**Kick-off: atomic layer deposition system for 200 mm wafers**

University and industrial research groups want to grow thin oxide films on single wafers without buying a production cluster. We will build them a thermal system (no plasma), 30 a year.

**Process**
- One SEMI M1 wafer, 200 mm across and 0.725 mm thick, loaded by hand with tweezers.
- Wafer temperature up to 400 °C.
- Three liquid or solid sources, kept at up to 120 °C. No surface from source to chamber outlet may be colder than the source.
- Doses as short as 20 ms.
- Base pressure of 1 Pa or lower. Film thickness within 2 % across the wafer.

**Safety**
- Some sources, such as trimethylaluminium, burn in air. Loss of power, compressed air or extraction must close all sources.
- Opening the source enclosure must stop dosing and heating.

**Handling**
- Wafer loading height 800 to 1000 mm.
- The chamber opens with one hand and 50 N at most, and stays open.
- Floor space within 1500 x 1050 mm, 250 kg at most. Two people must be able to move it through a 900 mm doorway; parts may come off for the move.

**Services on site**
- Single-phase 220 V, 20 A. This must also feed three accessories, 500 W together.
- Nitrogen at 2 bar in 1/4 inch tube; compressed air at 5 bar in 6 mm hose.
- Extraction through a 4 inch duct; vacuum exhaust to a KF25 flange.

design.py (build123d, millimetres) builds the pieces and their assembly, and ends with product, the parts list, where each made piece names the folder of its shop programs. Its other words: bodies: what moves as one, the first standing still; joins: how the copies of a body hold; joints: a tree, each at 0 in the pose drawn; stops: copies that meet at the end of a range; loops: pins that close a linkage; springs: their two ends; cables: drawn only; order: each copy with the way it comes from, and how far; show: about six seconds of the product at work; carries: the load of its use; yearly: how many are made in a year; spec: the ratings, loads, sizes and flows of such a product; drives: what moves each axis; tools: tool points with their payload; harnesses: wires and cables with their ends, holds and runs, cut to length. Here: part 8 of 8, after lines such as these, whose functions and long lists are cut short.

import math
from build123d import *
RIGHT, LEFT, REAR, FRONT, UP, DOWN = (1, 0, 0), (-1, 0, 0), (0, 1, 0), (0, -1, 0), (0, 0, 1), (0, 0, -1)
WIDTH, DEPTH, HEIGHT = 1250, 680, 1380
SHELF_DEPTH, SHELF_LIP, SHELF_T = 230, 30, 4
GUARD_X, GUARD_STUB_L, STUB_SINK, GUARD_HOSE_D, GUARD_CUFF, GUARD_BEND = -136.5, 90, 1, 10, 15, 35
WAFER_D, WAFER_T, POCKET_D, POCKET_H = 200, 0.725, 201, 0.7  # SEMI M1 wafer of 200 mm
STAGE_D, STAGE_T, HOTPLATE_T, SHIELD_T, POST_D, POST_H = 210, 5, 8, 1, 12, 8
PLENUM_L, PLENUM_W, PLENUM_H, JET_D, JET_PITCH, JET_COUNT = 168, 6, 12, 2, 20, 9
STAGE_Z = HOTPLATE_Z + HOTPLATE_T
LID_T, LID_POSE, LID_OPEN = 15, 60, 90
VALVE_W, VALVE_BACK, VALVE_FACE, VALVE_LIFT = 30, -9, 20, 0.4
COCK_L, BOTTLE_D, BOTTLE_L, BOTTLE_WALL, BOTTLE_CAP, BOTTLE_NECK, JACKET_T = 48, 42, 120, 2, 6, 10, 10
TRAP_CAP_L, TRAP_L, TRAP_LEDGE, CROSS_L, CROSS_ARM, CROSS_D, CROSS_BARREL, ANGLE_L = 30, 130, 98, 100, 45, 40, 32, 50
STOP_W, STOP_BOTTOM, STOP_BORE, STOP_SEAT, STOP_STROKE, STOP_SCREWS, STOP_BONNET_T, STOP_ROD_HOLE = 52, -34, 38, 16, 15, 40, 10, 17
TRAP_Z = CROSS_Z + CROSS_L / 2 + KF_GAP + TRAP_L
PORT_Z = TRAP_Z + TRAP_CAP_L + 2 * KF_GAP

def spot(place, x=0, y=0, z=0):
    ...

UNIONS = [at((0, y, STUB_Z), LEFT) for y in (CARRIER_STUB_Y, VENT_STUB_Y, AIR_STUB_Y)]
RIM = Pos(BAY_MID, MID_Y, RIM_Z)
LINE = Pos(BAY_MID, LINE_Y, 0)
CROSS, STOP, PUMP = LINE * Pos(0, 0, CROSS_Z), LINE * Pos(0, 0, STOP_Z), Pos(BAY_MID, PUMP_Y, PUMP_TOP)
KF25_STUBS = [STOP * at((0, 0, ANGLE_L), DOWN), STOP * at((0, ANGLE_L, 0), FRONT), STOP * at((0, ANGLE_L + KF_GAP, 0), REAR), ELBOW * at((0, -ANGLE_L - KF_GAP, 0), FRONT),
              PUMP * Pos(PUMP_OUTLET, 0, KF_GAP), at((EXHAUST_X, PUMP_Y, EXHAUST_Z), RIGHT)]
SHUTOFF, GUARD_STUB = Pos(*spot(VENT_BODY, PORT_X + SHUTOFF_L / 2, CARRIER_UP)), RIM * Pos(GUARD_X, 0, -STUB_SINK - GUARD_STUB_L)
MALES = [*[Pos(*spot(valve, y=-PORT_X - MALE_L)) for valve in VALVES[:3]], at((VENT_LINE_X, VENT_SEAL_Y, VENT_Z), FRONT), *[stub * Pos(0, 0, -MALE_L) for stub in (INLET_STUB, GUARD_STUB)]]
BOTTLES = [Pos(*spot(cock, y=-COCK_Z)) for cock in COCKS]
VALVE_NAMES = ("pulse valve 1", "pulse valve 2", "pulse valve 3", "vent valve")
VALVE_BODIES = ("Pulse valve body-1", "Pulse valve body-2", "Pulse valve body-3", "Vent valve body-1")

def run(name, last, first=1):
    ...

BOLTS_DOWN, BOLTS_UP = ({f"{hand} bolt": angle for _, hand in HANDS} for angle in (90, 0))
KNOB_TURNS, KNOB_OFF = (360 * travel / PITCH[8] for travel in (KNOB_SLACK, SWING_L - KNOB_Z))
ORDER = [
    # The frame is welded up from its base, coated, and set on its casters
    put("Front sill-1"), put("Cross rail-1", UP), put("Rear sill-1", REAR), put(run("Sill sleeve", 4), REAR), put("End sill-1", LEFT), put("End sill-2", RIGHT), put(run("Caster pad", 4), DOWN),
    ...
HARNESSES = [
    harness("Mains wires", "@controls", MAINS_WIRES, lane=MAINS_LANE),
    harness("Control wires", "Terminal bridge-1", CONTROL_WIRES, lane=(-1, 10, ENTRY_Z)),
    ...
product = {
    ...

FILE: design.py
    # Supplies
    #   220 V 20 A, 3 x 4 mm2: rear gland, isolator, circuit breaker, distribution terminals 1 and 2, then
    #     contactor 1, busbar, fuses 1 to 8, solid-state relays 1 to 8, mains terminals 1 to 8, "Heater leads":
    #       stage 4.5 A; wall pair 2.7 A and cartridge pair 1.1 A, each behind its cut-out; line and three jackets 0.3 A each and trap 0.7 A, each with a thermal fuse
    #     contactor 2, motor breaker, "Pump cable": pump 4 A; fuse 9, "Outlet cable": three outlets, 5 A in all; fuse 10: power supply 0.6 A
    #     fuse links gG: 6 A for stage and outlets, 4 A for the wall, 2 A for manifold, trap and power supply, 1 A for line and jackets
    #   24 V 4 A from the power supply, over the bridged sensor terminals: PLC, modules and limiter ("Control wires"); touchscreen and fan ("Tower wires");
    #     flow controller, gauge, air switch and, from a PLC output, the carrier valve ("Sensor cables");
    #     through the extraction switch, the button and the limiter's contact: the driver board, which switches five pilots and both contactor coils;
    #     from there through the door interlock's first contact: the coil of contactor 1, so that no heater is live with the door open;
    #     and through the gauge's relay, which closes under 10 mbar and opens only over 30, so that the air from the lid's gap doesn't drop it again:
    #     the guard valve, which pumps the gap between the lid's O-rings and airs it when the chamber is vented,
    #     and on through the interlock's second contact: the three pulse pilots, which so can't open with the door open, the lid up or the chamber vented
    #   every wire is insulated for 300 V or more, since mains and 24 V share ducts
    # Inputs: eight thermocouples to their module, the stage probe's second element to the limiter, gauge and flow controller to the analogue module,
    #   door interlock, air switch and the driver board's supply to the PLC, modules by RS-485, touchscreen by Ethernet, USB socket to the touchscreen
    # Earth: cord, earth terminals and their rail; from there frame, chamber, deck, heater block, pump, outlets and power supply; straps from the frame;
    #   the other panels and the fascias by the toothed washers of their screws
    # The PLC holds the run when the door has been opened, closes vent and carrier valves when the gauge's piezo sensor reads atmosphere,
    #   and drops contactor 1 when a zone overheats or its thermocouple breaks
    # Air 0.5 MPa: union, regulator, pilot island, air switch; pilots 1 to 5 to the pulse valves, the vent valve and the stop cylinder
    "cables": [],
    "harnesses": HARNESSES,
    "order": ORDER,
    "show": [
        {"move": {"lid": LID_OPEN - LID_POSE, **BOLTS_DOWN}, "seconds": 0.8},
        {"move": {"lid": -LID_POSE}, "seconds": 1.4},
        {"move": {**BOLTS_UP, "latch": 90}, "seconds": 0.5},
        {"move": {"left knob": -KNOB_TURNS, "right knob": -KNOB_TURNS, "door": 120}, "seconds": 1.3},
        {"move": {"stop valve": STOP_STROKE, "bottle valve 1": 90, "bottle valve 2": 90, "bottle valve 3": 90}, "seconds": 0.7},
        {"move": {"door": 0}, "seconds": 0.6},
        {"move": {"latch": 0}, "seconds": 0.2},
        *[{"move": {name: lift}, "seconds": 0.2} for name in VALVE_NAMES[:3] for lift in (VALVE_LIFT, 0)],
        {"move": {"stop valve": 0}, "seconds": 0.3},
        {"move": {"vent valve": VALVE_LIFT}, "seconds": 0.2},
    ],

    "spec": {
        "size": [None, DEPTH + SHELF_DEPTH, HEIGHT],
        "grams": 220000,
        "volts": 220, "watts": 2950, "wafer": WAFER_D, "mbar": 0.0067, "range_c": [20, 400], "bake_c": 150,
        "vacuum": ["Chamber-1", "Lid-1", "Heater feedthrough-1", "Probe feedthrough-1", "Outlet port-1", "Trap cap-1", "Trap pot-1", "Cross body-1", "Stop valve body-1",
                   "Foreline tube-1", "Foreline bellows-1", *run("Bellows collar", 2)],
        "wetted": ["Stage-1", "Injector-1", "Delivery tube-1", *VALVE_BODIES, *run("Valve seat", 4), *run("Bottle", 3)], "meets": ["trimethylaluminium", "water vapour", "N2"],
        "hot": {"Stage heater-1": 400, **dict.fromkeys([*run("Wall heater", 2), "Trap jacket-1"], 150), **dict.fromkeys([*run("Cartridge heater", 2), *run("Bottle jacket", 3), "Line heater-1"], 200)},
        "flows": [
            {"of": "nitrogen", "bar": 1, "in": spot(UNIONS[0], z=15), "out": spot(PUMP, z=-10), "bore": JET_D,
             "open": {"lid": -LID_POSE, "stop valve": STOP_STROKE}, "shut": {"lid": -LID_POSE, "stop valve": 0}},
            {"of": "nitrogen", "bar": 2, "in": spot(UNIONS[1], z=15), "out": spot(MALES[4], z=10), "open": {"vent valve": VALVE_LIFT}, "shut": {"vent valve": 0}},
            {"of": "air", "bar": 1, "in": spot(GUARD_STUB, z=GUARD_STUB_L - 5), "out": spot(PUMP, z=-10), "open": {"lid": -LID_POSE, "stop valve": 0}},
            *[{"of": "precursor vapour", "bar": 0.1, "in": spot(bottle, z=BOTTLE_L - 10), "out": spot(MALES[4], z=10),
               "open": {f"bottle valve {k}": 90, f"pulse valve {k}": VALVE_LIFT}, "shut": {f"bottle valve {k}": 90, f"pulse valve {k}": 0}} for k, bottle in enumerate(BOTTLES, 1)],
        ],
        "mates": [
            ["Stage-1", "wafer pocket 200", spot(RIM, z=STAGE_Z + STAGE_T - POCKET_H), list(UP)],
            ["KF25 stub-6", "KF25 flange", spot(KF25_STUBS[5]), list(LEFT)],
            ["KF25 stub-4", "KF25 flange", spot(KF25_STUBS[3]), list(REAR)],
            ["Outlet port-1", "KF25 flange", spot(LINE, z=PORT_Z), list(DOWN)],
            ["Trap pot-1", "KF50 flange", spot(LINE, z=TRAP_Z), list(UP)],
            ["KF16 stub-2", "KF16 flange", spot(CROSS, CROSS_ARM), list(RIGHT)],
            *[[f"Male connector-{k}", "face seal 1/4 male", spot(MALES[k - 1]), list(DOWN)] for k in (1, 2, 3, 5)],
        ],
    },
}
